**Background**

We run robotics workshops in schools and fit each set of robots to one school's lessons. We need a tabletop biped: a small 3D-printed walking robot with two arms and a face, driven by hobby servos. Pupils program it, and teachers carry it and repair it. It works indoors, on smooth tables. We expect to take 50 a year. It must be a cheap product.

**Goals**

- It walks forward and back and turns, with steps of at least 40 mm.
- Each arm swings by itself through at least 150°. Each hand carries a 20 g prop on a stick up to 15 mm thick.
- It walks for 45 minutes on a charge.
- It takes commands from an infrared handset in front of it.
- One switch cuts all the drives.
- With the drives off and its arms anywhere, it stays upright when the table is tipped 15° forward or back.

**Constraints**

- Standing straight, with the arms anywhere in their swing, it stays within 230 mm high, 180 mm wide and 160 mm deep.
- It weighs no more than 750 g, ready to run.
- Our lessons are written for the Arduino Uno R3, so it carries one: 68.6 x 53.3 mm, with 3.2 mm mounting holes. Its USB-B socket must be usable with the robot closed, and a teacher must reach the board with one hand tool.
- It charges from our 12 V adapters, which have 5.5 mm barrel plugs with grips up to 12 mm across.
- The maker is a small 3D-printing workshop with an electronics bench. There is no money for moulds, and one person assembles each robot with hand tools.

---

**Getting the weight onto one foot**

Walking decides this robot, so I start with the legs. Legs with knees would look more natural, but a standard servo weighs 43 g. Two more in each leg add 172 g, and a robot of about 670 g then breaks the 750 g limit. One motor with cranks is lighter, but it can't turn the robot or give pupils much to program. I take two joints a leg. The ankle rolls about a fore-and-aft axis and leans the body over one sole; the hip swivels and carries the free foot round. With the hips 50 mm apart and swinging 30° each way, a step is 2 x 50 x sin 30° = 50 mm.

The spacing is a compromise. The ankle servo's flange reaches 17 mm inward of its shaft, so the sole's inner edge lies at 18 mm and the soles stand 14 mm apart. Hips 40 mm apart would leave 4 mm to turn in. Wider hips load the ankles more.

I budget 620 g plus a 54 g battery. As the weight comes onto one foot, the ankle carries 0.674 kg x 9.81 x 25 mm = 0.165 N m. The standing foot's own offset brings that to about 0.17, and two props add 0.01. I rate a servo at half its stall torque. A 0.30 N m servo is then good for 0.15 N m, which is too little. One of 0.54 N m gives 0.27. With acceleration I estimate a peak of 0.19 N m, still to be tested.

The hip axis tilts with the body. At 30° of lean it needs about 0.674 x 9.81 x sin 30° x 27 mm = 0.09 N m. A shoulder needs 0.02 x 9.81 x 61 mm = 0.012 N m for its prop, plus a little for the arm. Micro servos would do there, but one type for all six joints means one spare and one hole pattern.

**A fork, and a foot that holds its own motor**

The ankle servo lies in the foot, where its weight is low. The leg is a fork round it: the horn drives the rear strap, and the front strap turns on a brass sleeve clamped to the foot. So the ankle has a bearing at each end.

The fork's length comes from the sole. Its outer corner turns at √(50² + 16.5²) = 53 mm about the ankle, and the body's underside is 61.5 mm away. The strap ends are rounded to 10 mm about the ankle axis and pass 0.5 mm above the sole's 6 mm rim.

At the hip, the servo's output carries the leg alone. Its 8.5 mm journal takes 0.17 N m, so each bearing sees over 20 N, and I buy servos with ball races. A separate hip bearing would be stiffer, but it adds parts and height. How far it sags must be worked out before release; if the free sole drags, the hip needs that bearing.

The top strap is the weak section. The weight, 6.6 N, acts 10 mm behind the hip axis and bends the strap with about 120 N mm. Under the horn it is 3 mm thick. Counting only the 7.4 mm of width clear of the screw holes, the section is 11 mm³ and the stress 11 MPa, against some 50 MPa for PLA. Sideways twist and jolts come on top, so I print the leg on its side, with the layers running round the fork.

The sole is 68 x 78 mm and runs from 27 mm ahead of the hip axis to 51 mm behind it, because the body's middle is 10 mm behind that axis. At 21° of lean, with the weight about 80 mm above the ankle, it stands 80 sin 21° - 25 cos 21° = 5 mm outside the ankle axis, well on the sole.

**Three tiers round six servos and a battery**

A one-piece body would hide the hip servos and ankle leads at the bottom of a deep box. I split it into a base, a spacer and a head, clamped by four M3 x 40 screws from above.

The hip servos stand shaft down in the base. The shoulder servos lie across the spacer. From bottom plate to flange each takes 29.5 mm, and the walls are 2 mm, so a width of 104 mm leaves 41 mm between them. The battery, 30 mm wide, fits there on a shelf. A tier of its own would add about 20 mm of height and raise the boards.

A shoulder servo's flange lies against the inside of the wall. Its screws come from outside, and a printed yoke behind the flange takes their threads, which saves holding four loose nuts.

The hand is an open jaw, and on its own it would drop the stick when the arm points down. So a rubber band, 15 mm across and 1.5 mm thick, lies in two notches behind each claw. To load a prop, turn the arm ahead, draw both runs of the band forward over the jaw, and push the stick's bare end in behind them until it stands 8 mm through. The body's wall is 17 mm from the claw. The band is 47 mm round. A 5 mm stick stretches it to 65 mm, where I estimate its pull at 0.75 N. Its four strands, at about 45°, then press the stick home with 4 x 0.75 x cos 45° = 2.1 N, against the prop's 0.2 N. A thicker stick stretches it further. Rubber perishes, but a new band slips on over the claw.

The Uno hangs upside down under the lid, with a servo shield plugged onto it. Four cap screws free the lid, and spare lead folded over the battery and the shoulder servos lets it lie on the bench with everything connected. The USB and charging sockets open through the left wall. An infrared receiver looks out through the right eye.

All the pieces made here but the shield are PLA, printed from filament. Fifty a year pays for no mould, and PLA is cheap and stiff enough indoors. The body's walls are 2 mm, and most of its ledges slope at 45°, so it needs supports mainly in the tops of windows, eyes and ports. The shield is a two-layer FR4 board. Its converters, fuses, charger and infrared receiver aren't in the model yet.

**Current and leads**

Six stalled servos draw 6 x 1.2 = 7.2 A at 5.1 V. I split them over two 5 A converters, which see 3.6 A each. Every servo header has a resettable fuse that trips at 2.2 A, below its plug's 3 A. The battery is a two-cell 850 mAh pack, 6.3 Wh, so 45 minutes allows a mean of 8.4 W. I estimate that walking takes 6 W.

A toggle in the back cuts the drives. It is thrown downward to stop, which presses the robot onto its soles. The ankle leads rise between the legs into a slot between the hip axes, which the legs don't cover at 30° of swing, and are tied to a rib above a spare loop.

**Putting it together**

In the base the inserts go in first, then the switch and the hip servos. A servo tester holds each servo at its middle while its horn goes on. The legs follow, then the feet slide up into the forks. The ankle leads are tied while the base is open. The spacer comes next with its servos, yokes and battery, then the head and the four long screws, the arms with their bands, and last the lid. Replacing a hip or shoulder servo means opening the stack.

**Check against the brief**

- Step: met by geometry, 50 mm. Walking and turning: to be tested on a smooth table; if the bare PLA soles slip, they need rubber pads.
- Arms: swing met, 180°. Props: not met yet, and to be tested. The 17 mm jaw takes a 15 mm stick, 20 g is far inside the servo's rating, and the band presses the stick home with ten times the prop's weight. But the claw is only 5 mm thick, so the band holds a 5 mm stick against tipping with just 2.1 N x 2.5 mm = 5 N mm. A prop whose weight lies more than 5 / 0.2 = 25 mm out will droop, and a long one may work loose, so the claw must hold more of the stick's length. How much depends on the props, which the buyer must be asked about. Then, before release, each hand must be tried through the whole swing.
- Running time: to be tested; about an hour expected.
- Handset reception: to be tested.
- One switch for all drives: met; it breaks the battery's only line to both converters.
- Tipping: to be tested. With both loaded arms ahead, I put the weight 5 mm behind the hip axis and 96 mm up, so it tips over its toes at about atan(32/96) = 18°. Its heels lie 51 - 10 = 41 mm behind the body's middle, so backward it has more room.
- Size: met, at 203 mm high with the arms up, 154 mm wide over the arm screws, and 140 mm deep from the claws to the switch lever.
- Mass: not shown. 674 g with the battery is a budget that hangs on the prints' infill; the pieces must be summed at a set infill, and the robot weighed.
- Uno, USB and access: met; a hex key opens the lid.
- Charging: a 12 mm grip passes the 13 mm square port; charging itself is to be tested once the charger is drawn.
- No moulds, hand assembly: met. Cost: not costed; parts, printing and labour must be priced before release.

Some weak spots remain. The legs can meet within the servos' travel, so the control software limits hips and ankles together: the hips' toe-out, summed, stays under 25°, and under 20° at a swing of 30°. A charging plug stands in the left arm's sweep, so the robot charges switched off. There are no brakes; without power, only gear friction holds a pose. Whether it falls when stopped in mid-step must be worked out and tried. A horn can sit up to 3.6° off its mark, so the control software keeps a trim angle for each servo, set once the robot is built.

design.py (build123d, millimetres) builds the pieces and their assembly, and ends with product, the parts list, where each made piece names the folder of its shop programs. Its other words: bodies: what moves as one, the first standing still; joins: how the copies of a body hold; joints: a tree, each at 0 in the pose drawn; after: joints that move first; cables: drawn only; order: each copy with the way it comes from, and how far; show: about six seconds of the product at work; yearly: how many are made in a year; spec: the ratings, loads, sizes and flows of such a product; drives: what moves each axis; tools: tool points with their payload; balances: it walks, flies, swims or balances. Part 1 of 2:

FILE: design.py
"""Biped with arms: a printed three-tier body on two forked legs, moved by six standard servos."""
import math

from build123d import *


# ---- Fits and fasteners
PLAY = 0.3  # a side, between two printed pieces
LEAD_IN = 0.4
SEAM = 0.3  # chamfer on each tier's lower edge
M3_HOLE = 3.4
SMALL_HOLE, SMALL_HEAD_HOLE = 2.5, 4.6  # for ST2.2 screws
INSERT_D, INSERT_L, INSERT_HOLE_L = 4.0, 5.0, 7.5  # M3 heat-set insert
PILOT_D, SMALL_PILOT_D = 2.3, 1.8  # for ST2.9 and ST2.2 tapping screws
TICK = (0.8, 6.0, 0.4)  # zero marks of the hips

# ---- Standard servo: z runs along the shaft from the bottom plate, x along the case
SERVO_L, SERVO_W, SERVO_R = 40.0, 20.0, 1.2
SHAFT_OFFSET = 10.0  # shaft to the middle of the case
SERVO_SEAMS = (3.0, 23.0)  # bottom plate and top cover
FLANGE_L, FLANGE_W, FLANGE_Z, FLANGE_T = 54.0, 18.5, 27.0, 2.5
FLANGE_PITCH, FLANGE_HOLE, FLANGE_SLOT = (48.0, 10.0), 4.2, 2.4  # standard servo pattern, 48 x 10
FLANGE_TOP = FLANGE_Z + FLANGE_T
GUSSET_L, GUSSET_W, GUSSET_H = 6.0, 1.5, 1.5  # on the shaft's side of each flange ear, between its holes
RELIEF_L, RELIEF_W, RELIEF_H = 7.6, 3.0, 2.2  # for a gusset, in each face that an ear lies on
COVER_Z, DECK_Z, DECK_W, DECK_L = 34.0, 36.5, 18.0, 34.0
BOSS_D, BOSS_Z = 13.0, 38.5
JOURNAL_D, JOURNAL_Z = 6.0, 30.0  # output shaft, in two ball races
SPLINE_TEETH, SPLINE_D, SPLINE_ROOT, SPLINE_Z, SPLINE_THREAD = 25, 5.9, 5.4, 42.5, 7.5  # 25T spline
CASE_SCREW_PITCH, CASE_SCREW_D, CASE_SCREW_L, CASE_SCREW_HEAD, CASE_SCREW_SINK = (36.0, 16.0), 2.0, 26.0, 3.4, 1.3
GROMMET_L, GROMMET_W, GROMMET_H, GROMMET_Z = 3.0, 4.4, 4.0, 4.0
SEAT_H = DECK_Z - FLANGE_TOP  # a seat this thick brings the gear deck flush
WINDOW_L, WINDOW_W = SERVO_L + 0.6, SERVO_W + 0.6
MOUNT_L = 56.0
STALL_TORQUE, SERVO_SPEED, SERVO_TRAVEL = 0.54, 315, 90.0  # N m and degrees a second on 4.8 V, degrees each way
STALL_AMPS, SERVO_VOLTS, PACK_VOLTS = 1.2, 5.1, 7.4

# ---- Short two-arm horn with a conical back, in the servo's coordinates
HORN_D, HORN_NECK, HORN_Z, HORN_RIM_Z, HORN_T = 15.0, 9.0, 39.0, 43.0, 2.0
HORN_FACE = HORN_RIM_Z + HORN_T
HORN_W, HORN_PITCH, HORN_PILOT = 11.0, 11.0, 1.6  # across its flanks, and its holes for ST2.2 screws
HORN_SEAT_D, HORN_SEAT_W = HORN_D + 0.4, HORN_W + 0.4
HORN_GRIP = 2.0  # print under the heads of the horn screws

# ---- Body: origin in the middle of the underside
WIDTH, DEPTH, CORNER_R, WALL = 104.0, 84.0, 5.0, 2.0
BASE_H, SPACER_H, HEAD_H = 38.0, 30.0, 50.0
HEAD_Z = BASE_H + SPACER_H
TOP_Z = HEAD_Z + HEAD_H
SCREW_INSET, COLUMN_R = 4.5, 4.5
CORNER_X, CORNER_Y = WIDTH / 2 - SCREW_INSET, DEPTH / 2 - SCREW_INSET
TIER_X, TIER_Y, TIER_SCREW_L = 24.0, 36.5, 40.0  # driven from above, through the lid's opening
TONGUE_H, TONGUE_T, TONGUE_END, SHORT_TONGUE = 2.4, 1.4, 12.0, 10.0  # locate the tier above
HIP_X, HIP_Y = 25.0, -SHAFT_OFFSET
LEAD_SLOT_L, LEAD_SLOT_W, LEAD_SLOT_Y, LEAD_SLOT_EDGE = 26.0, 12.0, -7.0, 0.6
SWITCH_Z, SWITCH_BODY, SWITCH_BUSH, SWITCH_KEY = 20.0, (13.0, 8.0, 10.0), (6.0, 8.0), 1.6  # miniature toggle, M6 x 0.75, in the back
SWITCH_TAGS, SWITCH_TAG_L, LEVER_D, LEVER_L, LEVER_TILT = 4.7, 4.0, 2.6, 9.0, 10.0
PAD_H, PAD_T, PAD_R, PAD_SINK = 28.0, SEAT_H - WALL, 1.2, 2.0
YOKE_T, YOKE_BAR = 6.4, 3.0  # behind a shoulder servo's flange
SHOULDER_Z = BASE_H + SPACER_H / 2  # a servo lies behind each pad
BAND_GROOVE = 0.4  # line round the spacer, level with the pads
EYE_D, EYE_X, EYE_Z = 20.0, 21.0, 92.5
BEVEL = 9.0
LID_T, RIM = 2.4, 1.0  # the lid lies inside the head's rim
LID_BOSS_H, HEAD_BOSS_H = 9.0, 4.0
NAIL_NOTCH = (14.0, 3.8)  # in the back of the rim
LID_SCREWS = [(x, y) for x in (-WIDTH / 2 + BEVEL + SCREW_INSET, CORNER_X) for y in (-CORNER_Y, CORNER_Y)]
STANDOFF_D, STANDOFF_H, PEG_D, PEG_H = 6.0, 4.2, 2.8, 2.4
USB_PORT, JACK_PORT = (13.0, 12.0), (13.0, 13.0)  # for a USB-B plug, and a 5.5 mm barrel plug with a grip of up to 12

# ---- Battery on a shelf between the shoulder servos
PACK_W, PACK_L, PACK_H, PACK_Y = 30.0, 60.0, 16.0, 1.0  # 2S lithium polymer, 850 mAh
SHELF_T, KERB_T, KERB_H, LEAD_WINDOW = 2.0, 1.6, 2.6, (28.0, 7.0)
SHELF_W, PACK_Z = PACK_W + 2 * (PLAY + KERB_T), BASE_H + SHELF_T
BAND_W, BAND_T = 12.0, 1.0  # hook-and-loop strap

# ---- Arduino Uno R3: origin at the corner beside its jack
UNO_L, UNO_W, PCB_T, UNO_HOLE_D = 68.6, 53.3, 1.6, 3.2
UNO_SCREWS, UNO_PEG = [(13.97, 2.54), (66.04, 7.62), (66.04, 35.56)], (15.24, 50.8)
USB_Y, USB_SIZE, USB_NOSE = 38.1, (16.0, 12.0, 10.9), 6.2
BARREL_Y, BARREL_SIZE, BARREL_NOSE, BARREL_AXIS = 7.62, (12.8, 9.0, 10.9), 1.8, 6.5
CONTACT_GRIP = 0.04  # a socket's spring contact is this much tighter than its pin
PITCH, PIN, SOCKET_H, STRIP_H, PIN_IN, PIN_TAIL = 2.54, 0.64, 8.5, 2.5, 6.0, 3.0
UNO_ROWS = [(8, 36.83, 2.54), (6, 57.15, 2.54), (8, 54.61, 50.8), (10, 30.23, 50.8)]  # pins, middle of the row
UNO_X, UNO_Y, UNO_Z = 43.2, -21.0, TOP_Z - LID_T - STANDOFF_H  # it hangs upside down under the lid

# ---- Servo shield, in the Uno's x and y
SHIELD_X0, SHIELD_X1, SHIELD_Y0, SHIELD_R = 13.0, 76.0, -12.5, 3.5
SHIELD_Z = PCB_T + SOCKET_H + STRIP_H
SHIELD_SCREWS = [(SHIELD_X0 + SHIELD_R, SHIELD_Y0 + SHIELD_R), (SHIELD_X1 - SHIELD_R, SHIELD_Y0 + SHIELD_R), (SHIELD_X1 - SHIELD_R, UNO_W - SHIELD_R)]
SHIELD_PILOT_L = 7.0
STRIP_DRILL, SERVO_DRILL, POWER_DRILL = 1.0, 1.19, 1.7
HEADER_PITCH, HEADER_Y = 7.0, 39.0
SERVO_HEADERS = [(UNO_X + (k - 2.5) * HEADER_PITCH, HEADER_Y) for k in range(6)]
HEADER_BASE, HEADER_H, PLUG_SIZE = (5.8, 7.6, 3.2), 11.7, (2.7, 7.8, 14.0)  # 2.54 mm polarised header and servo plug
POWER_HEADER, SWITCH_HEADER, POWER_PITCH, POWER_PIN = (70.0, 36.0), (70.0, 16.5), 3.96, 1.14  # JST VH, three pins and two
POWER_BASE, POWER_PLUG_SIZE = (6.8, 3.2), (5.4, 13.0)  # width and height
WIRE_D, WIRE_PITCH, SUPPLY_WIRE_D, SUPPLY_PITCH = 1.2, 1.3, 2.0, 2.2  # 26 AWG to the servos, 18 AWG to the battery and the switch

# ---- Cable ties on two ribs in the base: the ankle leads at the front, the switch's wires at the back
TIE_W, TIE_T, TIE_HEAD, TIE_TUNNEL = 2.5, 1.0, (4.0, 4.4, 4.5), (1.8, 3.2)
RIB_W, RIB_H, TIE_Z, TIE_SPAN = 10.0, 33.0, 28.0, 4.4  # the span holds the rib's bar and one wire
SUPPLY_RIB_X, TIE_Y = -38.5, DEPTH / 2 - WALL - TIE_TUNNEL[0]
RIBS = [(0.0, -1, WIRE_D), (SUPPLY_RIB_X, 1, SUPPLY_WIRE_D)]  # x, front or back, wire

# ---- Leg and foot: y counts from the hip axis
LEG_W, STRAP_T, LEG_EDGE = 20.0, 5.0, 2.0
LEG_TOP = DECK_Z - HORN_RIM_Z  # under the body's underside
ANKLE_DROP, ANKLE_H = 61.5, 16.5
ANKLE_SERVO_Y = -10.5  # its bottom plate, which faces forward
LEG_FRONT, LEG_BACK = -23.2, ANKLE_SERVO_Y + HORN_RIM_Z + STRAP_T
LEG_FILLET, GROOVE_FLARE = 3.0, 4.0
SLEEVE_D, SLEEVE_BORE, SLEEVE_L, PIVOT_HOLE = 4.5, 3.1, 8.0, 4.8
SOLE_IN, SOLE_OUT, SOLE_FRONT, SOLE_BACK, SOLE_CLIP = -18.0, 50.0, -27.0, 51.0, 11.0
HEEL_CLIP = 26.0  # along the inner edge; the heel passes the other shoe in a turn
SOLE_T, SOLE_RIM_H, SOLE_RIM_W = 3.6, 6.0, 3.0
DIMPLE_D, DIMPLE_H, DIMPLE_INSET = 7.0, 0.6, 8.5
POST_FRONT, POST_BACK, POST_OUT, POST_H = -2.0, ANKLE_SERVO_Y + FLANGE_Z, 38.5, 26.6
CHEEK_FRONT, CHEEK_BACK, CHEEK_OUT = -16.0, ANKLE_SERVO_Y - 0.4, 10.4  # the wall that carries the pivot
SHOE_R, SHOE_X, SHOE_Z, SHOE_FRONT = 26.0, 7.5, 20.5, -3.0
SHOE_LEG_T = 5.0  # the flange screws pass through its legs
SHOE_BACK = POST_BACK + FLANGE_T + SHOE_LEG_T

# ---- Arm: a spanner blade on a conical hub
BLADE_W, BLADE_T = 20.0, 5.0
CLAW_X, CLAW_R, JAW_W, THROAT_X, CLAW_TIP = 58.5, 16.0, 17.0, 61.0, 1.0
HAND_BAND_X, HAND_BAND_T, HAND_NOTCH = 48.25, 1.5, 2.5  # rubber band that holds a prop's stick in the jaw
HUB_D, HUB_TOP_D, HUB_H = 19.6, 17.6, 5.6

LEFT_ANKLE, RIGHT_ANKLE = 21.0, -42.0
LEFT_HIP, RIGHT_HIP = 7.0, 4.0
LEFT_ARM, RIGHT_ARM = -26.0, 61.0
TOE_OUT, HIP_ASIDE = 45.0, 20.0  # a hip toes out this far, with the other swung aside by so much; past it a heel has no room

UP = (Align.CENTER, Align.CENTER, Align.MIN)
DOWN = (Align.CENTER, Align.CENTER, Align.MAX)
SIDES = (1, -1)  # the robot's left, then its right


def grid(pitch, middle=(0, 0)):
    """The four corners of a hole pattern."""
    return [(middle[0] + i * pitch[0] / 2, middle[1] + j * pitch[1] / 2) for i in (-1, 1) for j in (-1, 1)]


def row(pins, pitch=PITCH):
    """Pin places along a header, from its middle."""
    return [(k - (pins - 1) / 2) * pitch for k in range(pins)]


FLANGE_HOLES = grid(FLANGE_PITCH, (SHAFT_OFFSET, 0))
CASE_SCREWS = grid(CASE_SCREW_PITCH, (SHAFT_OFFSET, 0))
TIER_SCREWS = grid((2 * TIER_X, 2 * TIER_Y))
HORN_HOLES = [(-HORN_PITCH / 2, 0), (HORN_PITCH / 2, 0)]
ANKLE_HOLES = [(x, ANKLE_H + z) for x, z in FLANGE_HOLES]


def facing_front(y):
    """A plane across the robot at y, with x to its left and z up; it extrudes forward."""
    return Plane.XZ.offset(-y)


def mouths(builder, z, d):
    """The rims of the upright holes of one diameter at height z."""
    return [e for e in builder.edges().filter_by(GeomType.CIRCLE).filter_by_position(Axis.Z, z - 0.01, z + 0.01) if abs(2 * e.radius - d) < 0.01]


def tier_columns():
    """Sections of the four columns that the tier screws pass through."""
    with BuildSketch() as columns:
        with Locations(*TIER_SCREWS):
            Circle(COLUMN_R)
        with Locations(*grid((2 * TIER_X, 2 * TIER_Y + COLUMN_R))):
            Rectangle(2 * COLUMN_R, COLUMN_R)
    return columns.sketch


def horn_seat():
    """A horn's outline with its play; the flanks clock it."""
    with BuildSketch() as seat:
        Circle(HORN_SEAT_D / 2)
        Rectangle(2 * HORN_SEAT_D, HORN_SEAT_W, mode=Mode.INTERSECT)
    return seat.sketch


def gusset_section(length, height):
    """Both gussets of a standard servo's flange, or their reliefs: x runs along the case from its middle, y from the flange toward the shaft."""
    with BuildSketch() as section:
        Polygon((-SERVO_L / 2 - length, 0), (SERVO_L / 2 + length, 0), (SERVO_L / 2, height), (-SERVO_L / 2, height), align=None)
    return section.sketch


def tier_ring(height):
    """Walls and columns of a body tier."""
    with BuildPart() as ring:
        with BuildSketch():
            RectangleRounded(WIDTH, DEPTH, CORNER_R)
            RectangleRounded(WIDTH - 2 * WALL, DEPTH - 2 * WALL, CORNER_R - WALL, mode=Mode.SUBTRACT)
            add(tier_columns())
        extrude(amount=height)
        chamfer(ring.faces().sort_by(Axis.Z)[0].outer_wire().edges(), SEAM)
        # Tongues on 45 degree corbels locate the next tier: one on each side wall, two in front and two behind
        reach, short_x = PLAY + TONGUE_T, WIDTH / 2 - TONGUE_END - SHORT_TONGUE / 2
        for plane, half, length in ((Plane.XZ, WIDTH / 2, DEPTH - 2 * TONGUE_END), *((Plane.YZ.offset(side * short_x), DEPTH / 2, SHORT_TONGUE) for side in SIDES)):
            with BuildSketch(plane):
                with Locations((half - WALL, height)):
                    Polygon((0, 0), (-PLAY, 0), (-PLAY, TONGUE_H - LEAD_IN), (-PLAY - LEAD_IN, TONGUE_H), (-reach, TONGUE_H), (-reach, -1), (0, -1 - reach), align=None)
                mirror(about=Plane.YZ)
            extrude(amount=length / 2, both=True)
    return ring.part


def make_base():
    with BuildPart() as base:
        add(tier_ring(BASE_H))
        with BuildSketch():
            RectangleRounded(WIDTH - WALL, DEPTH - WALL, CORNER_R)
        extrude(amount=WALL)
        # Seats for two standard servos, shaft down
        hips = [(side * HIP_X, 0) for side in SIDES]
        with BuildSketch():
            with Locations(*hips):
                RectangleRounded(WINDOW_W + 2 * WALL, MOUNT_L, WALL)
        extrude(amount=SEAT_H)
        with BuildSketch():
            with Locations(*hips):
                Rectangle(WINDOW_W, WINDOW_L)
        extrude(amount=SEAT_H, mode=Mode.SUBTRACT)
        chamfer([e for f in base.faces().filter_by(Plane.XY).filter_by_position(Axis.Z, SEAT_H, SEAT_H) for w in f.inner_wires() for e in w.edges()], LEAD_IN)
        with BuildSketch():
            with Locations(*hips), Locations(*grid(FLANGE_PITCH[::-1])):
                Circle(PILOT_D / 2)
            with Locations((0, LEAD_SLOT_Y)):
                SlotOverall(LEAD_SLOT_L, LEAD_SLOT_W, rotation=90)
        extrude(amount=SEAT_H, mode=Mode.SUBTRACT)
        # The ankle leads slide in the slot, so both its edges are broken
        chamfer([e for e in base.edges(Select.LAST).filter_by(Plane.XY) if abs(e.center().X) < LEAD_SLOT_W], LEAD_SLOT_EDGE)
        # Reliefs for the servos' gussets let the flanges lie flat
        with BuildSketch(*[Plane((x, y, SEAT_H), x_dir=(0, 1, 0), z_dir=(-1, 0, 0)) for x, y in hips]):
            add(gusset_section(RELIEF_L, RELIEF_H))
        extrude(amount=RELIEF_W / 2, both=True, mode=Mode.SUBTRACT)
        # Ribs for the cable ties, each with a gabled tunnel
        wide, high = TIE_TUNNEL
        for x, end, wire in RIBS:
            with BuildSketch(Plane((x, end * (DEPTH / 2 - WALL), 0), x_dir=(0, -end, 0), z_dir=(-end, 0, 0))):
                Rectangle(wide + TIE_SPAN - wire, RIB_H, align=(Align.MIN, Align.MIN))
                with Locations((0, TIE_Z - high / 2)):
                    Polygon((0, 0), (wide, 0), (wide, high), (wide / 2, high + wide / 2), (0, high), align=None, mode=Mode.SUBTRACT)
            extrude(amount=RIB_W / 2, both=True)
        # Holes for the tier screws' inserts
        with Locations(*[(x, y, BASE_H) for x, y in TIER_SCREWS]):
            Hole(INSERT_D / 2, INSERT_HOLE_L)
        chamfer(mouths(base, BASE_H, INSERT_D), SEAM)
        # The toggle switch lies between two ribs, which keep its throw upright
        with Locations(*[(side * (SWITCH_BODY[1] / 2 + PLAY + SWITCH_KEY / 2), DEPTH / 2 - WALL - SWITCH_KEY / 2) for side in SIDES]):
            Box(SWITCH_KEY, SWITCH_KEY, SWITCH_Z + SWITCH_BODY[0] / 2, align=UP)
        with Locations(Plane((0, DEPTH / 2 - WALL, SWITCH_Z), z_dir=(0, -1, 0))):
            CounterSinkHole(SWITCH_BUSH[0] / 2 + PLAY / 2, SWITCH_BUSH[0] / 2 + PLAY / 2 + SEAM, WALL, 90)
        # Zero marks behind the legs
        with Locations(*[(side * HIP_X, HIP_Y + LEG_BACK + TICK[1] / 2) for side in SIDES]):
            Box(*TICK, align=UP, mode=Mode.SUBTRACT)
    return base.part


def make_spacer():
    with BuildPart() as spacer:
        add(tier_ring(SPACER_H))
        # The groove's roof slopes, so that no support touches the outside
        with BuildPart(mode=Mode.SUBTRACT):
            with Locations((0, 0, PAD_H)):
                Box(WIDTH + 2 * WALL, DEPTH + 2 * WALL, 2 * BAND_GROOVE, align=UP)
            with BuildSketch(Plane.XY.offset(PAD_H)):
                RectangleRounded(WIDTH - 2 * BAND_GROOVE, DEPTH - 2 * BAND_GROOVE, CORNER_R - BAND_GROOVE)
            extrude(amount=2 * BAND_GROOVE, taper=-45, mode=Mode.SUBTRACT)
        # Shoulder pads, each with the window and hole pattern of a standard servo
        for side in SIDES:
            with BuildSketch() as pad:
                with Locations((side * (WIDTH - WALL + PAD_T) / 2, 0)):
                    Rectangle(SEAT_H, MOUNT_L)
                fillet(pad.vertices().group_by(Axis((0, 0, 0), (side, 0, 0)))[-1], PAD_R)
            extrude(amount=PAD_H)
            face = Plane((side * (WIDTH / 2 + PAD_T), 0, SHOULDER_Z - BASE_H), x_dir=(0, 1, 0), z_dir=(side, 0, 0))
            with BuildSketch(face):
                Rectangle(WINDOW_L, WINDOW_W)
            extrude(amount=-SEAT_H, mode=Mode.SUBTRACT)
            with BuildSketch(face.offset(-SEAT_H)):
                Rectangle(WINDOW_L + 2 * LEAD_IN, WINDOW_W + 2 * LEAD_IN)
            extrude(amount=LEAD_IN, taper=45, mode=Mode.SUBTRACT)
            # Reliefs for the servo's gussets, inside the wall
            with BuildSketch(Plane(face.offset(-SEAT_H).origin, x_dir=(0, 1, 0), z_dir=(0, 0, -side))):
                add(gusset_section(RELIEF_L, RELIEF_H))
            extrude(amount=RELIEF_W / 2, both=True, mode=Mode.SUBTRACT)
            # The four flange screws are sunk, and driven from outside
            with Locations(face), Locations(*grid(FLANGE_PITCH)):
                CounterBoreHole(SMALL_HOLE / 2, SMALL_HEAD_HOLE / 2, PAD_SINK, SEAT_H)
        # Battery shelf from wall to wall, with a kerb round the pack, a window for the leg leads and a waist for the strap
        with BuildSketch():
            Rectangle(SHELF_W, DEPTH - WALL)
            with Locations((0, PACK_Y - PACK_L / 2 - PLAY - KERB_T - LEAD_WINDOW[1] / 2)):
                RectangleRounded(*LEAD_WINDOW, WALL, mode=Mode.SUBTRACT)
            with Locations(*[(side * (PACK_W + SHELF_W) / 2, PACK_Y) for side in SIDES]):
                Rectangle(SHELF_W, BAND_W + 2 * PLAY, mode=Mode.SUBTRACT)
        extrude(amount=SHELF_T + KERB_H)
        with BuildSketch(Plane.XY.offset(SHELF_T)):
            with Locations((0, PACK_Y)):
                Rectangle(PACK_W + 2 * PLAY, PACK_L + 2 * PLAY)
        extrude(amount=KERB_H, mode=Mode.SUBTRACT)
        with Locations(*[(x, y, SPACER_H) for x, y in TIER_SCREWS]):
            CounterSinkHole(M3_HOLE / 2, M3_HOLE / 2 + SEAM, SPACER_H, 90)
    return spacer.part


def make_servo_yoke():
    """It straddles a shoulder servo behind its flange, which lies on z = 0, and takes the four screws."""
    with BuildPart() as yoke:
        with BuildSketch() as outline:
            with Locations((0, -FLANGE_W / 2)):
                Rectangle(MOUNT_L, (FLANGE_W + WINDOW_W) / 2 + YOKE_BAR, align=(Align.CENTER, Align.MIN))
            Rectangle(WINDOW_L, WINDOW_W, mode=Mode.SUBTRACT)
            chamfer(outline.vertices().group_by(Axis.Y)[0] + outline.vertices().group_by(Axis.Y)[-1], 2 * LEAD_IN)
        extrude(amount=YOKE_T)
        with Locations(Plane.XY.reverse()), Locations(*grid(FLANGE_PITCH)):
            CounterSinkHole(SMALL_PILOT_D / 2, SMALL_PILOT_D / 2 + LEAD_IN, YOKE_T, 90)
    return yoke.part


def head_outline(drawn_in, inset):
    """A section of the head, with its bevelled side drawn in, and all its sides by inset."""
    with BuildSketch() as outline:
        with Locations((drawn_in / 2, 0)):
            RectangleRounded(WIDTH - drawn_in - 2 * inset, DEPTH - 2 * inset, CORNER_R - inset)
    return outline.sketch


def head_block(inset, height):
    """The head's outside, or the room within it. The corner radius runs on up the bevel."""
    knee = HEAD_H - BEVEL - inset * math.tan(math.pi / 8)
    with BuildPart() as block:
        with BuildSketch():
            add(head_outline(0, inset))
        extrude(amount=knee)
        for z in (knee, height):
            with BuildSketch(Plane.XY.offset(z)):
                add(head_outline(z - knee, inset))
        loft(ruled=True)
    return block.part


def make_head():
    lid_z = HEAD_H - LID_T
    with BuildPart() as head:
        add(head_block(0, HEAD_H))
        chamfer(head.edges().group_by(Axis.Z)[0], SEAM)
        with BuildPart(mode=Mode.SUBTRACT):
            add(head_block(WALL, lid_z))
            # Corner columns for two of the lid's inserts
            column = 2 * (SCREW_INSET + COLUMN_R)
            with BuildSketch():
                with Locations((WIDTH / 2, -DEPTH / 2), (WIDTH / 2, DEPTH / 2)):
                    RectangleRounded(column, column, COLUMN_R)
            extrude(amount=lid_z, mode=Mode.SUBTRACT)
        # Lugs under the heads of the tier screws
        with BuildSketch():
            add(tier_columns())
            with Locations(*TIER_SCREWS):
                Circle(M3_HOLE / 2, mode=Mode.SUBTRACT)
        extrude(amount=HEAD_BOSS_H)
        # Corbels under the two lid screws beside the bevel
        reach = SCREW_INSET + COLUMN_R - WALL
        with BuildSketch(Plane.YZ.offset(LID_SCREWS[0][0])):
            with Locations((DEPTH / 2 - WALL, lid_z)):
                Polygon((0, 0), (-reach, 0), (-reach, -LID_BOSS_H), (0, -LID_BOSS_H - reach), align=None)
            mirror(about=Plane.YZ)
        extrude(amount=COLUMN_R, both=True)
        # Rebate for the lid
        with BuildSketch(Plane.XY.offset(lid_z)):
            add(head_outline(BEVEL, RIM))
        extrude(amount=LID_T, mode=Mode.SUBTRACT)
        # A nail gets under the lid through this notch
        with Locations((BEVEL / 2, DEPTH / 2, HEAD_H)):
            Box(NAIL_NOTCH[0], 2 * WALL, NAIL_NOTCH[1], align=DOWN, mode=Mode.SUBTRACT)
        # Holes for the inserts
        with Locations(*[(x, y, lid_z) for x, y in LID_SCREWS]):
            Cylinder(INSERT_D / 2, INSERT_HOLE_L, align=DOWN, mode=Mode.SUBTRACT)
        chamfer(mouths(head, lid_z, INSERT_D) + mouths(head, HEAD_BOSS_H, M3_HOLE), SEAM)
        with BuildSketch(facing_front(-DEPTH / 2)):
            with Locations(*[(side * EYE_X, EYE_Z - HEAD_Z) for side in SIDES]):
                Circle(EYE_D / 2)
        extrude(amount=-WALL, mode=Mode.SUBTRACT)
        # Ports, each centred on its socket: the controller's USB-B and its barrel jack
        usb_z, jack_z = (UNO_Z - PCB_T - axis - HEAD_Z for axis in (USB_SIZE[2] / 2, BARREL_AXIS))
        with BuildSketch(Plane.YZ.offset(WIDTH / 2)):
            with Locations((UNO_Y + USB_Y, usb_z)):
                Rectangle(*USB_PORT)
            with Locations((UNO_Y + BARREL_Y, jack_z)):
                Rectangle(*JACK_PORT)
        extrude(amount=-WALL, mode=Mode.SUBTRACT)
        # Above its port the wall is as thin as the rim, so that the USB socket passes when the lid is lifted askew
        with Locations((WIDTH / 2 - WALL, UNO_Y + USB_Y, usb_z)):
            Box(2 * (WALL - RIM), USB_PORT[0], lid_z - usb_z, align=UP, mode=Mode.SUBTRACT)
    return head.part


def make_lid():
    """Its underside is z = 0."""
    under = lambda holes, drop: [(UNO_X - x, UNO_Y + y, -drop) for x, y in holes]
    with BuildPart() as lid:
        with BuildSketch():
            add(head_outline(BEVEL, RIM + PLAY))
        extrude(amount=LID_T)
        chamfer(lid.edges().group_by(Axis.Z)[0], SEAM)
        with Locations(*LID_SCREWS):
            Cylinder(M3_HOLE / 2, LID_T, align=UP, mode=Mode.SUBTRACT)
        # Standoffs on the Uno R3 hole pattern: three screws and a peg
        with Locations(*under(UNO_SCREWS + [UNO_PEG], STANDOFF_H)):
            Cylinder(STANDOFF_D / 2, STANDOFF_H, align=UP)
        with Locations(*under(UNO_SCREWS, STANDOFF_H)):
            Cylinder(SMALL_PILOT_D / 2, STANDOFF_H + LID_T / 2, align=UP, mode=Mode.SUBTRACT)
        with Locations(*under([UNO_PEG], STANDOFF_H)):
            Cylinder(PEG_D / 2, PEG_H, align=DOWN)
        chamfer(lid.edges().group_by(Axis.Z)[0], LEAD_IN)
        # Three posts beside the Uno carry the shield
        with Locations(*under(SHIELD_SCREWS, STANDOFF_H + SHIELD_Z)):
            Cylinder(STANDOFF_D / 2, STANDOFF_H + SHIELD_Z, align=UP)
            Cylinder(SMALL_PILOT_D / 2, SHIELD_PILOT_L, align=UP, mode=Mode.SUBTRACT)
        chamfer(mouths(lid, -STANDOFF_H - SHIELD_Z, SMALL_PILOT_D), SEAM)
    return lid.part


def make_leg():
    """The hip axis is z, and z = 0 is the body's underside."""
    front_in, back_in = LEG_FRONT + STRAP_T, LEG_BACK - STRAP_T
    with BuildPart() as leg:
        with BuildSketch(facing_front(LEG_BACK)):
            with Locations((0, LEG_TOP)):
                Rectangle(LEG_W, ANKLE_DROP + LEG_TOP, align=(Align.CENTER, Align.MAX))
            with Locations((0, -ANKLE_DROP)):
                Circle(LEG_W / 2)
        extrude(amount=LEG_BACK - LEG_FRONT)
        fillet(leg.edges().group_by(Axis.Z)[-1].filter_by(Axis.X), LEG_EDGE)
        with BuildSketch(Plane.YZ) as gap:
            with Locations((front_in, LEG_TOP - STRAP_T)):
                Rectangle(back_in - front_in, ANKLE_DROP + LEG_W, align=(Align.MIN, Align.MAX))
            fillet(gap.vertices().group_by(Axis.Y)[-1], LEG_FILLET)
        extrude(amount=LEG_W / 2, both=True, mode=Mode.SUBTRACT)
        # Recess for the hip horn
        with BuildSketch(Plane.XY.offset(LEG_TOP)):
            add(horn_seat())
        extrude(amount=-HORN_T, mode=Mode.SUBTRACT)
        chamfer(leg.faces().sort_by(Axis.Z)[-1].inner_wires()[0].edges(), LEAD_IN)
        # The ankle horn slides up a groove in the rear strap, whose flared mouth turns its holes under the screws
        with BuildSketch(facing_front(back_in)):
            with Locations((0, -ANKLE_DROP)):
                add(horn_seat(), rotation=90)
                Rectangle(HORN_SEAT_W, LEG_W, align=(Align.CENTER, Align.MAX))
            with Locations((0, -ANKLE_DROP - GROOVE_FLARE)):
                Trapezoid(HORN_SEAT_W + LEG_W, LEG_W / 2, 45, align=(Align.CENTER, Align.MAX))
        extrude(amount=-HORN_T, mode=Mode.SUBTRACT)
        # Each horn takes a centre screw and two sunk tapping screws
        for face in (Plane((0, 0, LEG_TOP - STRAP_T), x_dir=(1, 0, 0), z_dir=(0, 0, -1)), Plane((0, LEG_BACK, -ANKLE_DROP), x_dir=(0, 0, 1), z_dir=(0, 1, 0))):
            with Locations(face):
                Hole(M3_HOLE / 2, STRAP_T)
                with Locations(*HORN_HOLES):
                    CounterBoreHole(SMALL_HOLE / 2, SMALL_HEAD_HOLE / 2, STRAP_T - HORN_T - HORN_GRIP, STRAP_T)
        # Zero mark, which meets the one under the base
        with Locations(Plane((0, LEG_BACK, LEG_TOP - LEG_EDGE - TICK[1] / 2), x_dir=(1, 0, 0), z_dir=(0, -1, 0))):
            Box(*TICK, align=UP, mode=Mode.SUBTRACT)
        # Bore for the pivot sleeve
        with Locations(facing_front(LEG_FRONT)), Locations((0, -ANKLE_DROP)):
            CounterSinkHole(PIVOT_HOLE / 2, PIVOT_HOLE / 2 + SEAM, STRAP_T, 90)
    return leg.part


def make_left_foot():
    """The sole is z = 0, with x = 0 under the ankle axis."""
    near, far = SHAFT_OFFSET - WINDOW_L / 2, SHAFT_OFFSET + WINDOW_L / 2
    corner = (Align.MIN, Align.MIN)
    with BuildPart() as foot:
        with BuildSketch() as sole:
            Polygon((SOLE_IN + SOLE_CLIP, SOLE_FRONT), (SOLE_OUT, SOLE_FRONT), (SOLE_OUT, SOLE_BACK),
                    (SOLE_IN + SOLE_CLIP, SOLE_BACK), (SOLE_IN, SOLE_BACK - HEEL_CLIP), (SOLE_IN, SOLE_FRONT + SOLE_CLIP), align=None)
        extrude(amount=SOLE_RIM_H)
        chamfer(foot.edges().group_by(Axis.Z)[0], LEAD_IN)
        with BuildSketch(Plane.XY.offset(SOLE_T)):
            add(sole.sketch)
            offset(amount=-SOLE_RIM_W, kind=Kind.INTERSECTION)
        extrude(amount=SOLE_RIM_H, mode=Mode.SUBTRACT)
        with Locations((SOLE_OUT - DIMPLE_INSET, SOLE_FRONT + DIMPLE_INSET, SOLE_T)):
            Cylinder(DIMPLE_D / 2, DIMPLE_H, align=DOWN, mode=Mode.SUBTRACT)
        # Bed under the servo
        with BuildSketch(Plane.XY.offset(SOLE_T)):
            with Locations((near, POST_FRONT)):
                Rectangle(WINDOW_L, POST_BACK - POST_FRONT, align=corner)
        extrude(amount=ANKLE_H - WINDOW_W / 2 - SOLE_T)
        # Two posts for a standard servo's flange, and the cheek for the pivot
        with BuildSketch(Plane.XY.offset(SOLE_T)):
            with Locations((SOLE_IN, POST_FRONT)):
                Rectangle(near - SOLE_IN, POST_BACK - POST_FRONT, align=corner)
            with Locations((far, POST_FRONT)):
                Rectangle(POST_OUT - far, POST_BACK - POST_FRONT, align=corner)
            with Locations((SOLE_IN, CHEEK_FRONT)):
                Rectangle(CHEEK_OUT - SOLE_IN, CHEEK_BACK - CHEEK_FRONT, align=corner)
        extrude(amount=POST_H - SOLE_T)
        chamfer([e for e in foot.edges().group_by(Axis.Z)[-1].filter_by(Axis.Y) if abs(e.center().X - SHAFT_OFFSET) < WINDOW_L / 2 + PLAY and e.center().Y > 0], LEAD_IN)
        with BuildSketch(facing_front(POST_BACK)):
            with Locations(*ANKLE_HOLES):
                Circle(PILOT_D / 2)
        extrude(amount=POST_BACK - CHEEK_FRONT, mode=Mode.SUBTRACT)
        with BuildSketch(facing_front(CHEEK_BACK)):
            with Locations((0, ANKLE_H)):
                Circle(INSERT_D / 2)
        extrude(amount=CHEEK_BACK - CHEEK_FRONT, mode=Mode.SUBTRACT)
        chamfer(foot.edges(Select.LAST).filter_by(GeomType.CIRCLE).sort_by(Axis.Y)[0], SEAM)
    return foot.part


def make_right_foot():
    with BuildPart() as foot:
        add(make_left_foot())
        mirror(about=Plane.YZ, mode=Mode.REPLACE)
    return foot.part


def make_left_shoe():
    """In the foot's coordinates: an arch over the servo, with two legs that its flange screws hold."""
    under, heel = POST_H + PLAY, SOLE_RIM_H + PLAY
    with BuildPart() as shoe:
        with BuildSketch(facing_front(SHOE_BACK)):
            with Locations((SHOE_X, SHOE_Z)):
                Circle(SHOE_R)
            with Locations((SHOE_X, under)):
                Rectangle(2 * SHOE_R, 2 * SHOE_R, align=(Align.CENTER, Align.MAX), mode=Mode.SUBTRACT)
        extrude(amount=SHOE_BACK - SHOE_FRONT)
        with BuildSketch(facing_front(SHOE_BACK)):
            with Locations((SOLE_IN, heel)):
                Rectangle(POST_OUT - SOLE_IN, under + SHOE_LEG_T / 2 - heel, align=(Align.MIN, Align.MIN))
            chamfer(vertices().group_by(Axis.Y)[-1], SHOE_LEG_T)
            with Locations((SHAFT_OFFSET, under)):
                Rectangle(WINDOW_L, under, align=(Align.CENTER, Align.MAX), mode=Mode.SUBTRACT)
            with Locations(*ANKLE_HOLES):
                Circle(M3_HOLE / 2, mode=Mode.SUBTRACT)
        extrude(amount=SHOE_LEG_T)
        # Reliefs for the servo's gussets
        with BuildSketch(Plane.XY.offset(ANKLE_H)):
            with Locations((SHAFT_OFFSET, POST_BACK + FLANGE_T)):
                add(gusset_section(RELIEF_L, RELIEF_H))
        extrude(amount=RELIEF_W / 2, both=True, mode=Mode.SUBTRACT)
    return shoe.part


def make_right_shoe():
    with BuildPart() as shoe:
        add(make_left_shoe())
        mirror(about=Plane.YZ, mode=Mode.REPLACE)
    return shoe.part


def make_arm():
    """The outer face is z = 0; the hub points up, and the blade along x."""
    with BuildPart() as arm:
        with BuildSketch():
            with Locations((CLAW_X / 2, 0)):
                SlotCenterToCenter(CLAW_X, BLADE_W)
            with Locations((CLAW_X, 0)):
                Circle(CLAW_R)
            with Locations((THROAT_X + CLAW_R, 0)):
                SlotCenterToCenter(2 * CLAW_R, JAW_W, mode=Mode.SUBTRACT)
            chamfer(vertices().group_by(Axis.X)[-1], CLAW_TIP)
            # Notches behind the claw keep the band from sliding forward
            with Locations(*[(HAND_BAND_X, side * (BLADE_W / 2 + CLAW_R) / 2) for side in SIDES]):
                Rectangle(HAND_NOTCH, CLAW_R - BLADE_W / 2, mode=Mode.SUBTRACT)
        extrude(amount=BLADE_T)
        with Locations((0, 0, BLADE_T)):
            Cone(HUB_D / 2, HUB_TOP_D / 2, HUB_H, align=UP)
        # Recess and screw holes for the horn, which lies across the blade
        with BuildSketch(Plane.XY.offset(BLADE_T + HUB_H)):
            add(horn_seat(), rotation=90)
        extrude(amount=-HORN_T, mode=Mode.SUBTRACT)
        chamfer(arm.faces().sort_by(Axis.Z)[-1].inner_wires()[0].edges(), SEAM)
        with Locations(Plane((0, 0, 0), x_dir=(0, 1, 0), z_dir=(0, 0, -1))):
            Hole(M3_HOLE / 2, BLADE_T + HUB_H)
            with Locations(*HORN_HOLES):
                CounterBoreHole(SMALL_HOLE / 2, SMALL_HEAD_HOLE / 2, BLADE_T + HUB_H - HORN_T - HORN_GRIP, BLADE_T + HUB_H)
    return arm.part


def make_servo_shield():
    """The bare board."""
    with BuildPart() as shield:
        with BuildSketch():
            with Locations((SHIELD_X0, SHIELD_Y0)):
                RectangleRounded(SHIELD_X1 - SHIELD_X0, UNO_W - SHIELD_Y0, SHIELD_R, align=(Align.MIN, Align.MIN))
            with Locations(*SHIELD_SCREWS):
                Circle(SMALL_HOLE / 2, mode=Mode.SUBTRACT)
            with Locations(*[(x + u, y) for pins, x, y in UNO_ROWS for u in row(pins)]):
                Circle(STRIP_DRILL / 2, mode=Mode.SUBTRACT)
            with Locations(*SERVO_HEADERS), GridLocations(0, PITCH, 1, 3):
                Circle(SERVO_DRILL / 2, mode=Mode.SUBTRACT)
            with Locations(*[(x, y + u) for (x, y), pins in ((POWER_HEADER, 3), (SWITCH_HEADER, 2)) for u in row(pins, POWER_PITCH)]):
                Circle(POWER_DRILL / 2, mode=Mode.SUBTRACT)
        extrude(amount=PCB_T)
    return shield.part


# ---- Bought parts
def spline_outline():
    with BuildSketch() as spline:
        turns = [k * math.pi / SPLINE_TEETH for k in range(2 * SPLINE_TEETH)]
        radii = [SPLINE_D / 2, SPLINE_ROOT / 2] * SPLINE_TEETH
        Polygon(*[(r * math.cos(t), r * math.sin(t)) for r, t in zip(radii, turns)], align=None)
    return spline.sketch


def make_servo_case():
    with BuildPart() as case:
        with BuildSketch():
            with Locations((SHAFT_OFFSET, 0)):
                RectangleRounded(SERVO_L, SERVO_W, SERVO_R)
        extrude(amount=COVER_Z)
        chamfer(case.edges().group_by(Axis.Z)[-1], 0.6)
        with BuildSketch(*[Plane.XY.offset(z) for z in SERVO_SEAMS]):
            with Locations((SHAFT_OFFSET, 0)):
                Rectangle(SERVO_L + 1, SERVO_W + 1)
                RectangleRounded(SERVO_L - 0.4, SERVO_W - 0.4, SERVO_R, mode=Mode.SUBTRACT)
        extrude(amount=0.3, mode=Mode.SUBTRACT)
        with BuildSketch(Plane.XY.offset(FLANGE_Z)):
            with Locations((SHAFT_OFFSET, 0)):
                RectangleRounded(FLANGE_L, FLANGE_W, SERVO_R)
            with Locations(*FLANGE_HOLES):
                Circle(FLANGE_HOLE / 2, mode=Mode.SUBTRACT)
            with Locations(*grid((FLANGE_L, FLANGE_PITCH[1]), (SHAFT_OFFSET, 0))):
                Rectangle(FLANGE_L - FLANGE_PITCH[0], FLANGE_SLOT, mode=Mode.SUBTRACT)
        extrude(amount=FLANGE_T)
        with BuildSketch(Plane.XZ):
            with Locations((SHAFT_OFFSET, FLANGE_TOP)):
                add(gusset_section(GUSSET_L, GUSSET_H))
        extrude(amount=GUSSET_W / 2, both=True)
        # Gear deck and output boss
        with BuildSketch(Plane.XY.offset(COVER_Z)):
            Circle(DECK_W / 2)
            Rectangle(DECK_L - DECK_W / 2, DECK_W, align=(Align.MIN, Align.CENTER))
        extrude(amount=DECK_Z - COVER_Z)
        with Locations((0, 0, DECK_Z)):
            Cylinder(BOSS_D / 2, BOSS_Z - DECK_Z, align=UP)
        with Locations((0, 0, BOSS_Z)):
            Hole(JOURNAL_D / 2 + 0.02, BOSS_Z - JOURNAL_Z)
        with Locations((SHAFT_OFFSET - (SERVO_L + GROMMET_L - 1) / 2, 0, GROMMET_Z)):
            Box(GROMMET_L + 1, GROMMET_W, GROMMET_H)
        with Locations(*CASE_SCREWS):
            Cylinder(CASE_SCREW_HEAD / 2 + 0.1, CASE_SCREW_SINK, align=UP, mode=Mode.SUBTRACT)
            Cylinder(CASE_SCREW_D / 2, CASE_SCREW_SINK + CASE_SCREW_L + 1, align=UP, mode=Mode.SUBTRACT)
    return case.part


def make_servo_output():
    with BuildPart() as output:
        with Locations((0, 0, JOURNAL_Z)):
            Cylinder(JOURNAL_D / 2, BOSS_Z - JOURNAL_Z, align=UP)
        with BuildSketch(Plane.XY.offset(BOSS_Z)):
            add(spline_outline())
        extrude(amount=SPLINE_Z - BOSS_Z)
        with BuildSketch(Plane.XZ):
            Polygon((SPLINE_D / 2 - LEAD_IN, SPLINE_Z), (SPLINE_D / 2 + LEAD_IN, SPLINE_Z), (SPLINE_D / 2 + LEAD_IN, SPLINE_Z - 2 * LEAD_IN), align=None)
        revolve(axis=Axis.Z, mode=Mode.SUBTRACT)
        with Locations((0, 0, SPLINE_Z)):
            Hole(1.5, SPLINE_THREAD)
    return output.part


def make_horn():
    with BuildPart() as horn:
        with BuildSketch(Plane.XZ):
            Polygon((0, HORN_Z), (HORN_NECK / 2, HORN_Z), (HORN_D / 2, HORN_RIM_Z - 1), (HORN_D / 2, HORN_FACE - LEAD_IN), (HORN_D / 2 - LEAD_IN, HORN_FACE), (0, HORN_FACE), align=None)
        revolve(axis=Axis.Z)
        Box(2 * HORN_D, HORN_W, 2 * HORN_FACE, align=UP, mode=Mode.INTERSECT)
        with BuildSketch(Plane.XY.offset(HORN_Z)):
            add(spline_outline())
        extrude(amount=SPLINE_Z - HORN_Z, mode=Mode.SUBTRACT)
        with Locations((0, 0, HORN_FACE)):
            Hole(1.6)
            with Locations(*HORN_HOLES):
                Hole(HORN_PILOT / 2)
    return horn.part


def make_controller():
    west = (Align.MIN, Align.CENTER, Align.MIN)
    with BuildPart() as uno:
        with BuildSketch():
            Polygon((0, 0), (66, 0), (66, 2.5), (UNO_L, 5.1), (UNO_L, 37.9), (66, 40.4), (66, 51.8), (64.5, UNO_W), (0, UNO_W), align=None)
            with Locations(*UNO_SCREWS, UNO_PEG):
                Circle(UNO_HOLE_D / 2, mode=Mode.SUBTRACT)
        extrude(amount=PCB_T)
        with Locations((-USB_NOSE, USB_Y, PCB_T)):
            Box(*USB_SIZE, align=west)
            with Locations((0, 0, 1.5)):
                Box(9, 8.5, 7.8, align=west, mode=Mode.SUBTRACT)
                with Locations((1, 0, 2.3)):
                    Box(8, 5.6, 3.2, align=west)
        with Locations((-BARREL_NOSE, BARREL_Y, PCB_T)):
            Box(*BARREL_SIZE, align=west)
        with BuildSketch(Plane.YZ.offset(-BARREL_NOSE)):
            with Locations((BARREL_Y, PCB_T + BARREL_AXIS)):
                Circle(3.15)
                Circle(1, mode=Mode.SUBTRACT)
        extrude(amount=9, mode=Mode.SUBTRACT)
        # Sockets for the shield
        for pins, x, y in UNO_ROWS:
            with Locations((x, y, PCB_T)):
                Box(pins * PITCH, PITCH - 0.1, SOCKET_H, align=UP)
            with Locations(*[(x + u, y, PCB_T + SOCKET_H) for u in row(pins)]):
                Box(PIN - CONTACT_GRIP, PIN - CONTACT_GRIP, PIN_IN + 1, align=DOWN, mode=Mode.SUBTRACT)
        # Microcontroller, USB bridge, crystal, regulator, reset button, programming header and two capacitors
        for x, y, size in ((46.5, 16.5, (35.5, 10, 7.5)), (20, 34.5, (5, 5, 1)), (19, 26, (11, 4.5, 3.5)), (7.5, 17.5, (6.5, 6.5, 1.8)), (6, 49, (6, 6, 3.5)), (65, 28, (5, 7.6, 8.5))):
            with Locations((x, y, PCB_T)):
                Box(*size, align=UP)
        with Locations((18.5, 9.5, PCB_T), (25, 9, PCB_T)):
            Cylinder(3.1, 5.5, align=UP)
    return uno.part


def make_pin_strip(pins):
    """It hangs under z = 0, the shield's underside."""
    with BuildPart() as strip:
        Box(pins * PITCH, PITCH, STRIP_H, align=DOWN)
        with Locations(*[(u, 0, PIN_TAIL) for u in row(pins)]):
            Box(PIN, PIN, PIN_TAIL + STRIP_H + PIN_IN, align=DOWN)
    return strip.part


def make_servo_header():
    with BuildPart() as header:
        Box(*HEADER_BASE, align=UP)
        with Locations((HEADER_BASE[0] / 2 - 0.5, 0)):
            Box(1, 2 * PITCH, HEADER_H, align=UP)
        with Locations((0, 0, -PIN_TAIL)), GridLocations(0, PITCH, 1, 3):
            Box(PIN, PIN, PIN_TAIL + HEADER_BASE[2] + PIN_IN, align=UP)
    return header.part


def make_servo_plug():
    with BuildPart() as plug:
        Box(*PLUG_SIZE, align=UP)
        # Two ribs straddle the header's wall and key the plug
        with Locations((PLUG_SIZE[0] / 2, 0)), GridLocations(0, PLUG_SIZE[1] - 1, 1, 2):
            Box(2.6, 1, HEADER_H - HEADER_BASE[2], align=UP)
        with GridLocations(0, PITCH, 1, 3):
            Box(PIN - CONTACT_GRIP, PIN - CONTACT_GRIP, PIN_IN, align=UP, mode=Mode.SUBTRACT)
            with Locations((0, 0, PIN_IN)):
                Cylinder(WIRE_D / 2 + PLAY, PLUG_SIZE[2], align=UP, mode=Mode.SUBTRACT)
    return plug.part


def make_vh_header(pins):
    """JST VH, with its pins along y."""
    wide, high = POWER_BASE
    with BuildPart() as header:
        Box(wide, pins * POWER_PITCH, high, align=UP)
        with Locations((0.3 - wide / 2, 0)):
            Box(0.6, (pins - 1) * POWER_PITCH + 1, 9.4, align=UP)
        with Locations((0, 0, -PIN_TAIL)), GridLocations(0, POWER_PITCH, 1, pins):
            Box(POWER_PIN, POWER_PIN, PIN_TAIL + high + PIN_IN, align=UP)
    return header.part


def make_vh_plug(pins):
    wide, high = POWER_PLUG_SIZE
    with BuildPart() as plug:
        Box(wide, pins * POWER_PITCH, high, align=UP)
        with Locations((-wide / 2, 0)), GridLocations(0, pins * POWER_PITCH - 1, 1, 2):
            Box(1.4, 1, high, align=UP)
        with GridLocations(0, POWER_PITCH, 1, pins):
            Box(POWER_PIN - CONTACT_GRIP, POWER_PIN - CONTACT_GRIP, PIN_IN, align=UP, mode=Mode.SUBTRACT)
            with Locations((0, 0, PIN_IN)):
                Cylinder(SUPPLY_WIRE_D / 2 + PLAY, high, align=UP, mode=Mode.SUBTRACT)
    return plug.part


def make_switch():
    """Its shoulder is z = 0; the lever leans toward x, which is on."""
    bush_d, bush_l = SWITCH_BUSH
    with BuildPart() as switch:
        Box(*SWITCH_BODY, align=DOWN)
        Cylinder(bush_d / 2, bush_l, align=UP)
        with Locations(Pos(0, 0, bush_l) * Rot(0, LEVER_TILT, 0)):
            Sphere(LEVER_D / 2 + 0.4)
            Cylinder(LEVER_D / 2, LEVER_L, align=UP)
            with Locations((0, 0, LEVER_L)):
                Sphere(LEVER_D / 2)
        with Locations((0, 0, -SWITCH_BODY[2])), GridLocations(SWITCH_TAGS, 0, 2, 1):
            Box(0.8, 2, SWITCH_TAG_L, align=DOWN)
    return switch.part


def make_battery():
    with BuildPart() as pack:
        Box(PACK_W, PACK_L, PACK_H, align=UP)
        fillet(pack.edges().filter_by(Axis.Y), BAND_T)
    return pack.part


def make_battery_strap():
    """Drawn tight round the pack and the shelf under it."""
    with BuildPart() as strap:
        with BuildSketch(Plane.XZ):
            with Locations((0, (PACK_H - SHELF_T) / 2)):
                RectangleRounded(PACK_W + 2 * BAND_T, PACK_H + SHELF_T + 2 * BAND_T, BAND_T)
                Rectangle(PACK_W, PACK_H + SHELF_T, mode=Mode.SUBTRACT)
        extrude(amount=BAND_W / 2, both=True)
    return strap.part


def make_hand_band():
    """In the arm's coordinates: it lies in the notches, as it does without a prop."""
    with BuildPart() as band:
        with BuildSketch(Plane.YZ.offset(HAND_BAND_X)):
            with Locations((0, BLADE_T / 2)):
                RectangleRounded(BLADE_W + 2 * HAND_BAND_T, BLADE_T + 2 * HAND_BAND_T, HAND_BAND_T)
                Rectangle(BLADE_W, BLADE_T, mode=Mode.SUBTRACT)
        extrude(amount=HAND_BAND_T / 2, both=True)
    return band.part


def make_cap_screw(length):
    """ISO 4762, M3."""
    with BuildPart() as screw:
        Cylinder(2.75, 3, align=UP)
        Cylinder(1.5, length, align=DOWN)
        chamfer(screw.edges().group_by(Axis.Z)[-1] + screw.edges().group_by(Axis.Z)[0], 0.3)
        with BuildSketch(Plane.XY.offset(3)):
            RegularPolygon(1.25, 6, major_radius=False)
        extrude(amount=-1.65, mode=Mode.SUBTRACT)
    return screw.part


def make_pan_screw(d, length, head_d, head_h, point):
    with BuildPart() as screw:
        with BuildSketch(Plane.XZ):
            Polygon((0, -length), (d / 10, -length), (d / 2, point - length), (d / 2, 0), (head_d / 2, 0), (head_d / 2, 0.55 * head_h), (head_d / 3, head_h), (0, head_h), align=None)
        revolve(axis=Axis.Z)
        with BuildSketch(Plane.XY.offset(head_h)):
            Rectangle(d, d / 4)
            Rectangle(d / 4, d)
        extrude(amount=-head_h / 2, mode=Mode.SUBTRACT)
    return screw.part

def make_tapping_screw(d, length):
    return make_pan_screw(d, length, 1.9 * d, 0.83 * d, 0.8 * d)


def make_nut(d, flats, height):
    with BuildPart() as nut:
        with BuildSketch():
            RegularPolygon(flats / 2, 6, major_radius=False, rotation=30)
            Circle(d / 2, mode=Mode.SUBTRACT)
        extrude(amount=height)
    return nut.part


def make_bush(outside, bore, length):
    with BuildPart() as bush:
        Cylinder(outside / 2, length, align=DOWN)
        Hole(bore / 2)
    return bush.part


def make_cable_tie():
    """Drawn tight round a rib's bar and its wires, with the tail cut off."""
    with BuildPart() as tie:
        with BuildSketch():
            RectangleRounded(RIB_W + 2 * TIE_T, TIE_SPAN + 2 * TIE_T, TIE_T)
            Rectangle(RIB_W, TIE_SPAN, mode=Mode.SUBTRACT)
        extrude(amount=TIE_W / 2, both=True)
        with Locations((RIB_W / 2, 0)):
            Box(*TIE_HEAD, align=(Align.MIN, Align.CENTER, Align.CENTER))
    return tie.part


LEFT_FOOT = Location()
LEFT_LEG = LEFT_FOOT * Pos(0, 0, ANKLE_H) * Rot(0, LEFT_ANKLE, 0) * Pos(0, 0, ANKLE_DROP)
BODY = LEFT_LEG * Rot(0, 0, -LEFT_HIP) * Pos(-HIP_X, -HIP_Y, 0)
RIGHT_LEG = BODY * Pos(-HIP_X, HIP_Y, 0) * Rot(0, 0, RIGHT_HIP)
RIGHT_FOOT = RIGHT_LEG * Pos(0, 0, -ANKLE_DROP) * Rot(0, RIGHT_ANKLE, 0) * Pos(0, 0, -ANKLE_H)
FEET, LEGS = (LEFT_FOOT, RIGHT_FOOT), (LEFT_LEG, RIGHT_LEG)
FLIP = Rot(180, 0, 0)


def frame(origin, x, z):
    return Location(Plane(origin, x_dir=x, z_dir=z))


HIPS = [BODY * frame((side * HIP_X, HIP_Y, DECK_Z), (0, 1, 0), (0, 0, -1)) for side in SIDES]
ANKLES = [foot * frame((0, ANKLE_SERVO_Y, ANKLE_H), (side, 0, 0), (0, 1, 0)) for foot, side in zip(FEET, SIDES)]
SHOULDERS = [BODY * frame((side * (WIDTH / 2 - WALL - FLANGE_TOP), HIP_Y, SHOULDER_Z), (0, 1, 0), (side, 0, 0)) for side in SIDES]
SERVOS = HIPS + ANKLES + SHOULDERS
HIP_HORNS = [leg * frame((0, 0, DECK_Z), (1, 0, 0), (0, 0, -1)) for leg in LEGS]
ANKLE_HORNS = [leg * frame((0, ANKLE_SERVO_Y, -ANKLE_DROP), (0, 0, 1), (0, 1, 0)) for leg in LEGS]
ARM_HORNS = [servo * Rot(0, 0, 90 - side * lift) for servo, side, lift in zip(SHOULDERS, SIDES, (LEFT_ARM, RIGHT_ARM))]
HORNS = HIP_HORNS + ANKLE_HORNS + ARM_HORNS
ARM_FACE = HORN_RIM_Z + HUB_H + BLADE_T
ARMS = [horn * Pos(0, 0, ARM_FACE) * Rot(0, 0, 90) * FLIP for horn in ARM_HORNS]
YOKES = [BODY * frame((side * (WIDTH / 2 - WALL - FLANGE_T), 0, SHOULDER_Z), (0, -side, 0), (-side, 0, 0)) for side in SIDES]
PIVOTS = [foot * frame((0, CHEEK_FRONT, ANKLE_H), (1, 0, 0), (0, -1, 0)) for foot in FEET]
LID = BODY * Pos(0, 0, TOP_Z - LID_T)
UNO = BODY * Pos(UNO_X, UNO_Y, UNO_Z) * Rot(0, 180, 0)
SHIELD = UNO * Pos(0, 0, SHIELD_Z)
HEADERS = [SHIELD * Pos(x, y, PCB_T) for x, y in SERVO_HEADERS]
POWER, SWITCHED = (SHIELD * Pos(x, y, PCB_T) for x, y in (POWER_HEADER, SWITCH_HEADER))
SWITCH = BODY * frame((0, DEPTH / 2 - WALL, SWITCH_Z), (0, 0, 1), (0, 1, 0))
PACK = BODY * Pos(0, PACK_Y, PACK_Z)

if __name__ == "__main__":
    leg, arm, case, output, horn = make_leg(), make_arm(), make_servo_case(), make_servo_output(), make_horn()
    case_screw = make_pan_screw(CASE_SCREW_D, CASE_SCREW_L, CASE_SCREW_HEAD, CASE_SCREW_SINK, 0.5)
    m3 = {length: make_cap_screw(length) for length in (8, 12, 18, TIER_SCREW_L)}
    st = {length: make_tapping_screw(2.9, length) for length in (9.5, 16)}
    small_screw, yoke_screw, yoke, tie = make_tapping_screw(2.2, 6.5), make_tapping_screw(2.2, 13), make_servo_yoke(), make_cable_tie()
    insert, sleeve = make_bush(INSERT_D, 3, INSERT_L), make_bush(SLEEVE_D, SLEEVE_BORE, SLEEVE_L)
    strip = {pins: make_pin_strip(pins) for pins in (6, 8, 10)}
    header, plug, band = make_servo_header(), make_servo_plug(), make_hand_band()
    assembly = Compound(children=[
        BODY * make_base(),  # Base-1
        BODY * Pos(0, 0, BASE_H) * make_spacer(),  # Spacer-1
        BODY * Pos(0, 0, HEAD_Z) * make_head(),  # Head-1
        LID * make_lid(),  # Lid-1
        *[place * leg for place in LEGS],  # Leg
        LEFT_FOOT * make_left_foot(),  # Left foot-1
        RIGHT_FOOT * make_right_foot(),  # Right foot-1
        LEFT_FOOT * make_left_shoe(),  # Left shoe-1
        RIGHT_FOOT * make_right_shoe(),  # Right shoe-1
        *[place * arm for place in ARMS],  # Arm
        *[place * yoke for place in YOKES],  # Servo yoke
        *[place * case for place in SERVOS],  # Servo case
        *[place * output for place in HORNS],  # Servo output
        *[place * Pos(x, y, CASE_SCREW_SINK) * FLIP * case_screw for place in SERVOS for x, y in CASE_SCREWS],  # Servo case screw
        *[place * horn for place in HORNS],  # Horn
        *[place * Pos(x, y, HORN_FACE + HORN_GRIP) * small_screw for place in HORNS for x, y in HORN_HOLES],  # Horn screw
        *[place * Pos(0, 0, HORN_RIM_Z + STRAP_T) * m3[12] for place in HIP_HORNS + ANKLE_HORNS],  # Leg screw
        *[place * Pos(0, 0, ARM_FACE) * m3[18] for place in ARM_HORNS],  # Arm screw
        *[place * Pos(x, y, FLANGE_Z) * FLIP * st[9.5] for place in HIPS for x, y in FLANGE_HOLES],  # Hip servo screw
        *[place * Pos(x, y, FLANGE_TOP + SHOE_LEG_T) * st[16] for place in ANKLES for x, y in FLANGE_HOLES],  # Ankle servo screw
        *[place * Pos(x, y, DECK_Z - PAD_SINK) * yoke_screw for place in SHOULDERS for x, y in FLANGE_HOLES],  # Shoulder servo screw
        *[place * Pos(0, 0, SLEEVE_L) * sleeve for place in PIVOTS],  # Pivot sleeve
        *[place * Pos(0, 0, SLEEVE_L) * m3[12] for place in PIVOTS],  # Pivot screw
        *[place * insert for place in PIVOTS],  # Insert
        *[BODY * Pos(x, y, BASE_H) * insert for x, y in TIER_SCREWS],  # Insert
        *[LID * Pos(x, y) * insert for x, y in LID_SCREWS],  # Insert
        *[BODY * Pos(x, y, HEAD_Z + HEAD_BOSS_H) * m3[TIER_SCREW_L] for x, y in TIER_SCREWS],  # Tier screw
        *[LID * Pos(x, y, LID_T) * m3[8] for x, y in LID_SCREWS],  # Lid screw
        UNO * make_controller(),  # Controller-1
        *[UNO * Pos(x, y, PCB_T) * small_screw for x, y in UNO_SCREWS],  # Controller screw
        SHIELD * make_servo_shield(),  # Servo shield-1
        *[SHIELD * Pos(x, y, PCB_T) * small_screw for x, y in SHIELD_SCREWS],  # Shield screw
        *[SHIELD * Pos(x, y) * strip[6] for pins, x, y in UNO_ROWS if pins == 6],  # Six-pin strip
        *[SHIELD * Pos(x, y) * strip[8] for pins, x, y in UNO_ROWS if pins == 8],  # Eight-pin strip
        *[SHIELD * Pos(x, y) * strip[10] for pins, x, y in UNO_ROWS if pins == 10],  # Ten-pin strip
        *[place * header for place in HEADERS],  # Servo header
        *[place * Pos(0, 0, HEADER_BASE[2]) * plug for place in HEADERS],  # Servo plug
        POWER * make_vh_header(3),  # Power header-1
        POWER * Pos(0, 0, POWER_BASE[1]) * make_vh_plug(3),  # Power plug-1
        SWITCHED * make_vh_header(2),  # Switch header-1
        SWITCHED * Pos(0, 0, POWER_BASE[1]) * make_vh_plug(2),  # Switch plug-1
        SWITCH * make_switch(),  # Stop switch-1
        SWITCH * Pos(0, 0, WALL) * make_nut(SWITCH_BUSH[0], 10, 3),  # Switch nut-1
        PACK * make_battery(),  # Battery-1
        PACK * make_battery_strap(),  # Battery strap-1
        *[place * band for place in ARMS],  # Hand band
        *[BODY * Pos(x, end * (TIE_Y - TIE_SPAN / 2), TIE_Z) * tie for x, end, wire in RIBS],  # Cable tie
    ])


def spot(place, *xyz):
    """A point of a link, in the product's frame."""
    return [round(v, 3) for v in (place * Pos(*xyz)).position]


def way(place, *xyz):
    """A direction of a link, in the product's frame."""
    return [round(v, 6) for v in ((place * Pos(*xyz)).position - place.position).normalized()]


def copies(name, first, last=None):
    return [f"{name}-{k}" for k in range(first, (last or first) + 1)]
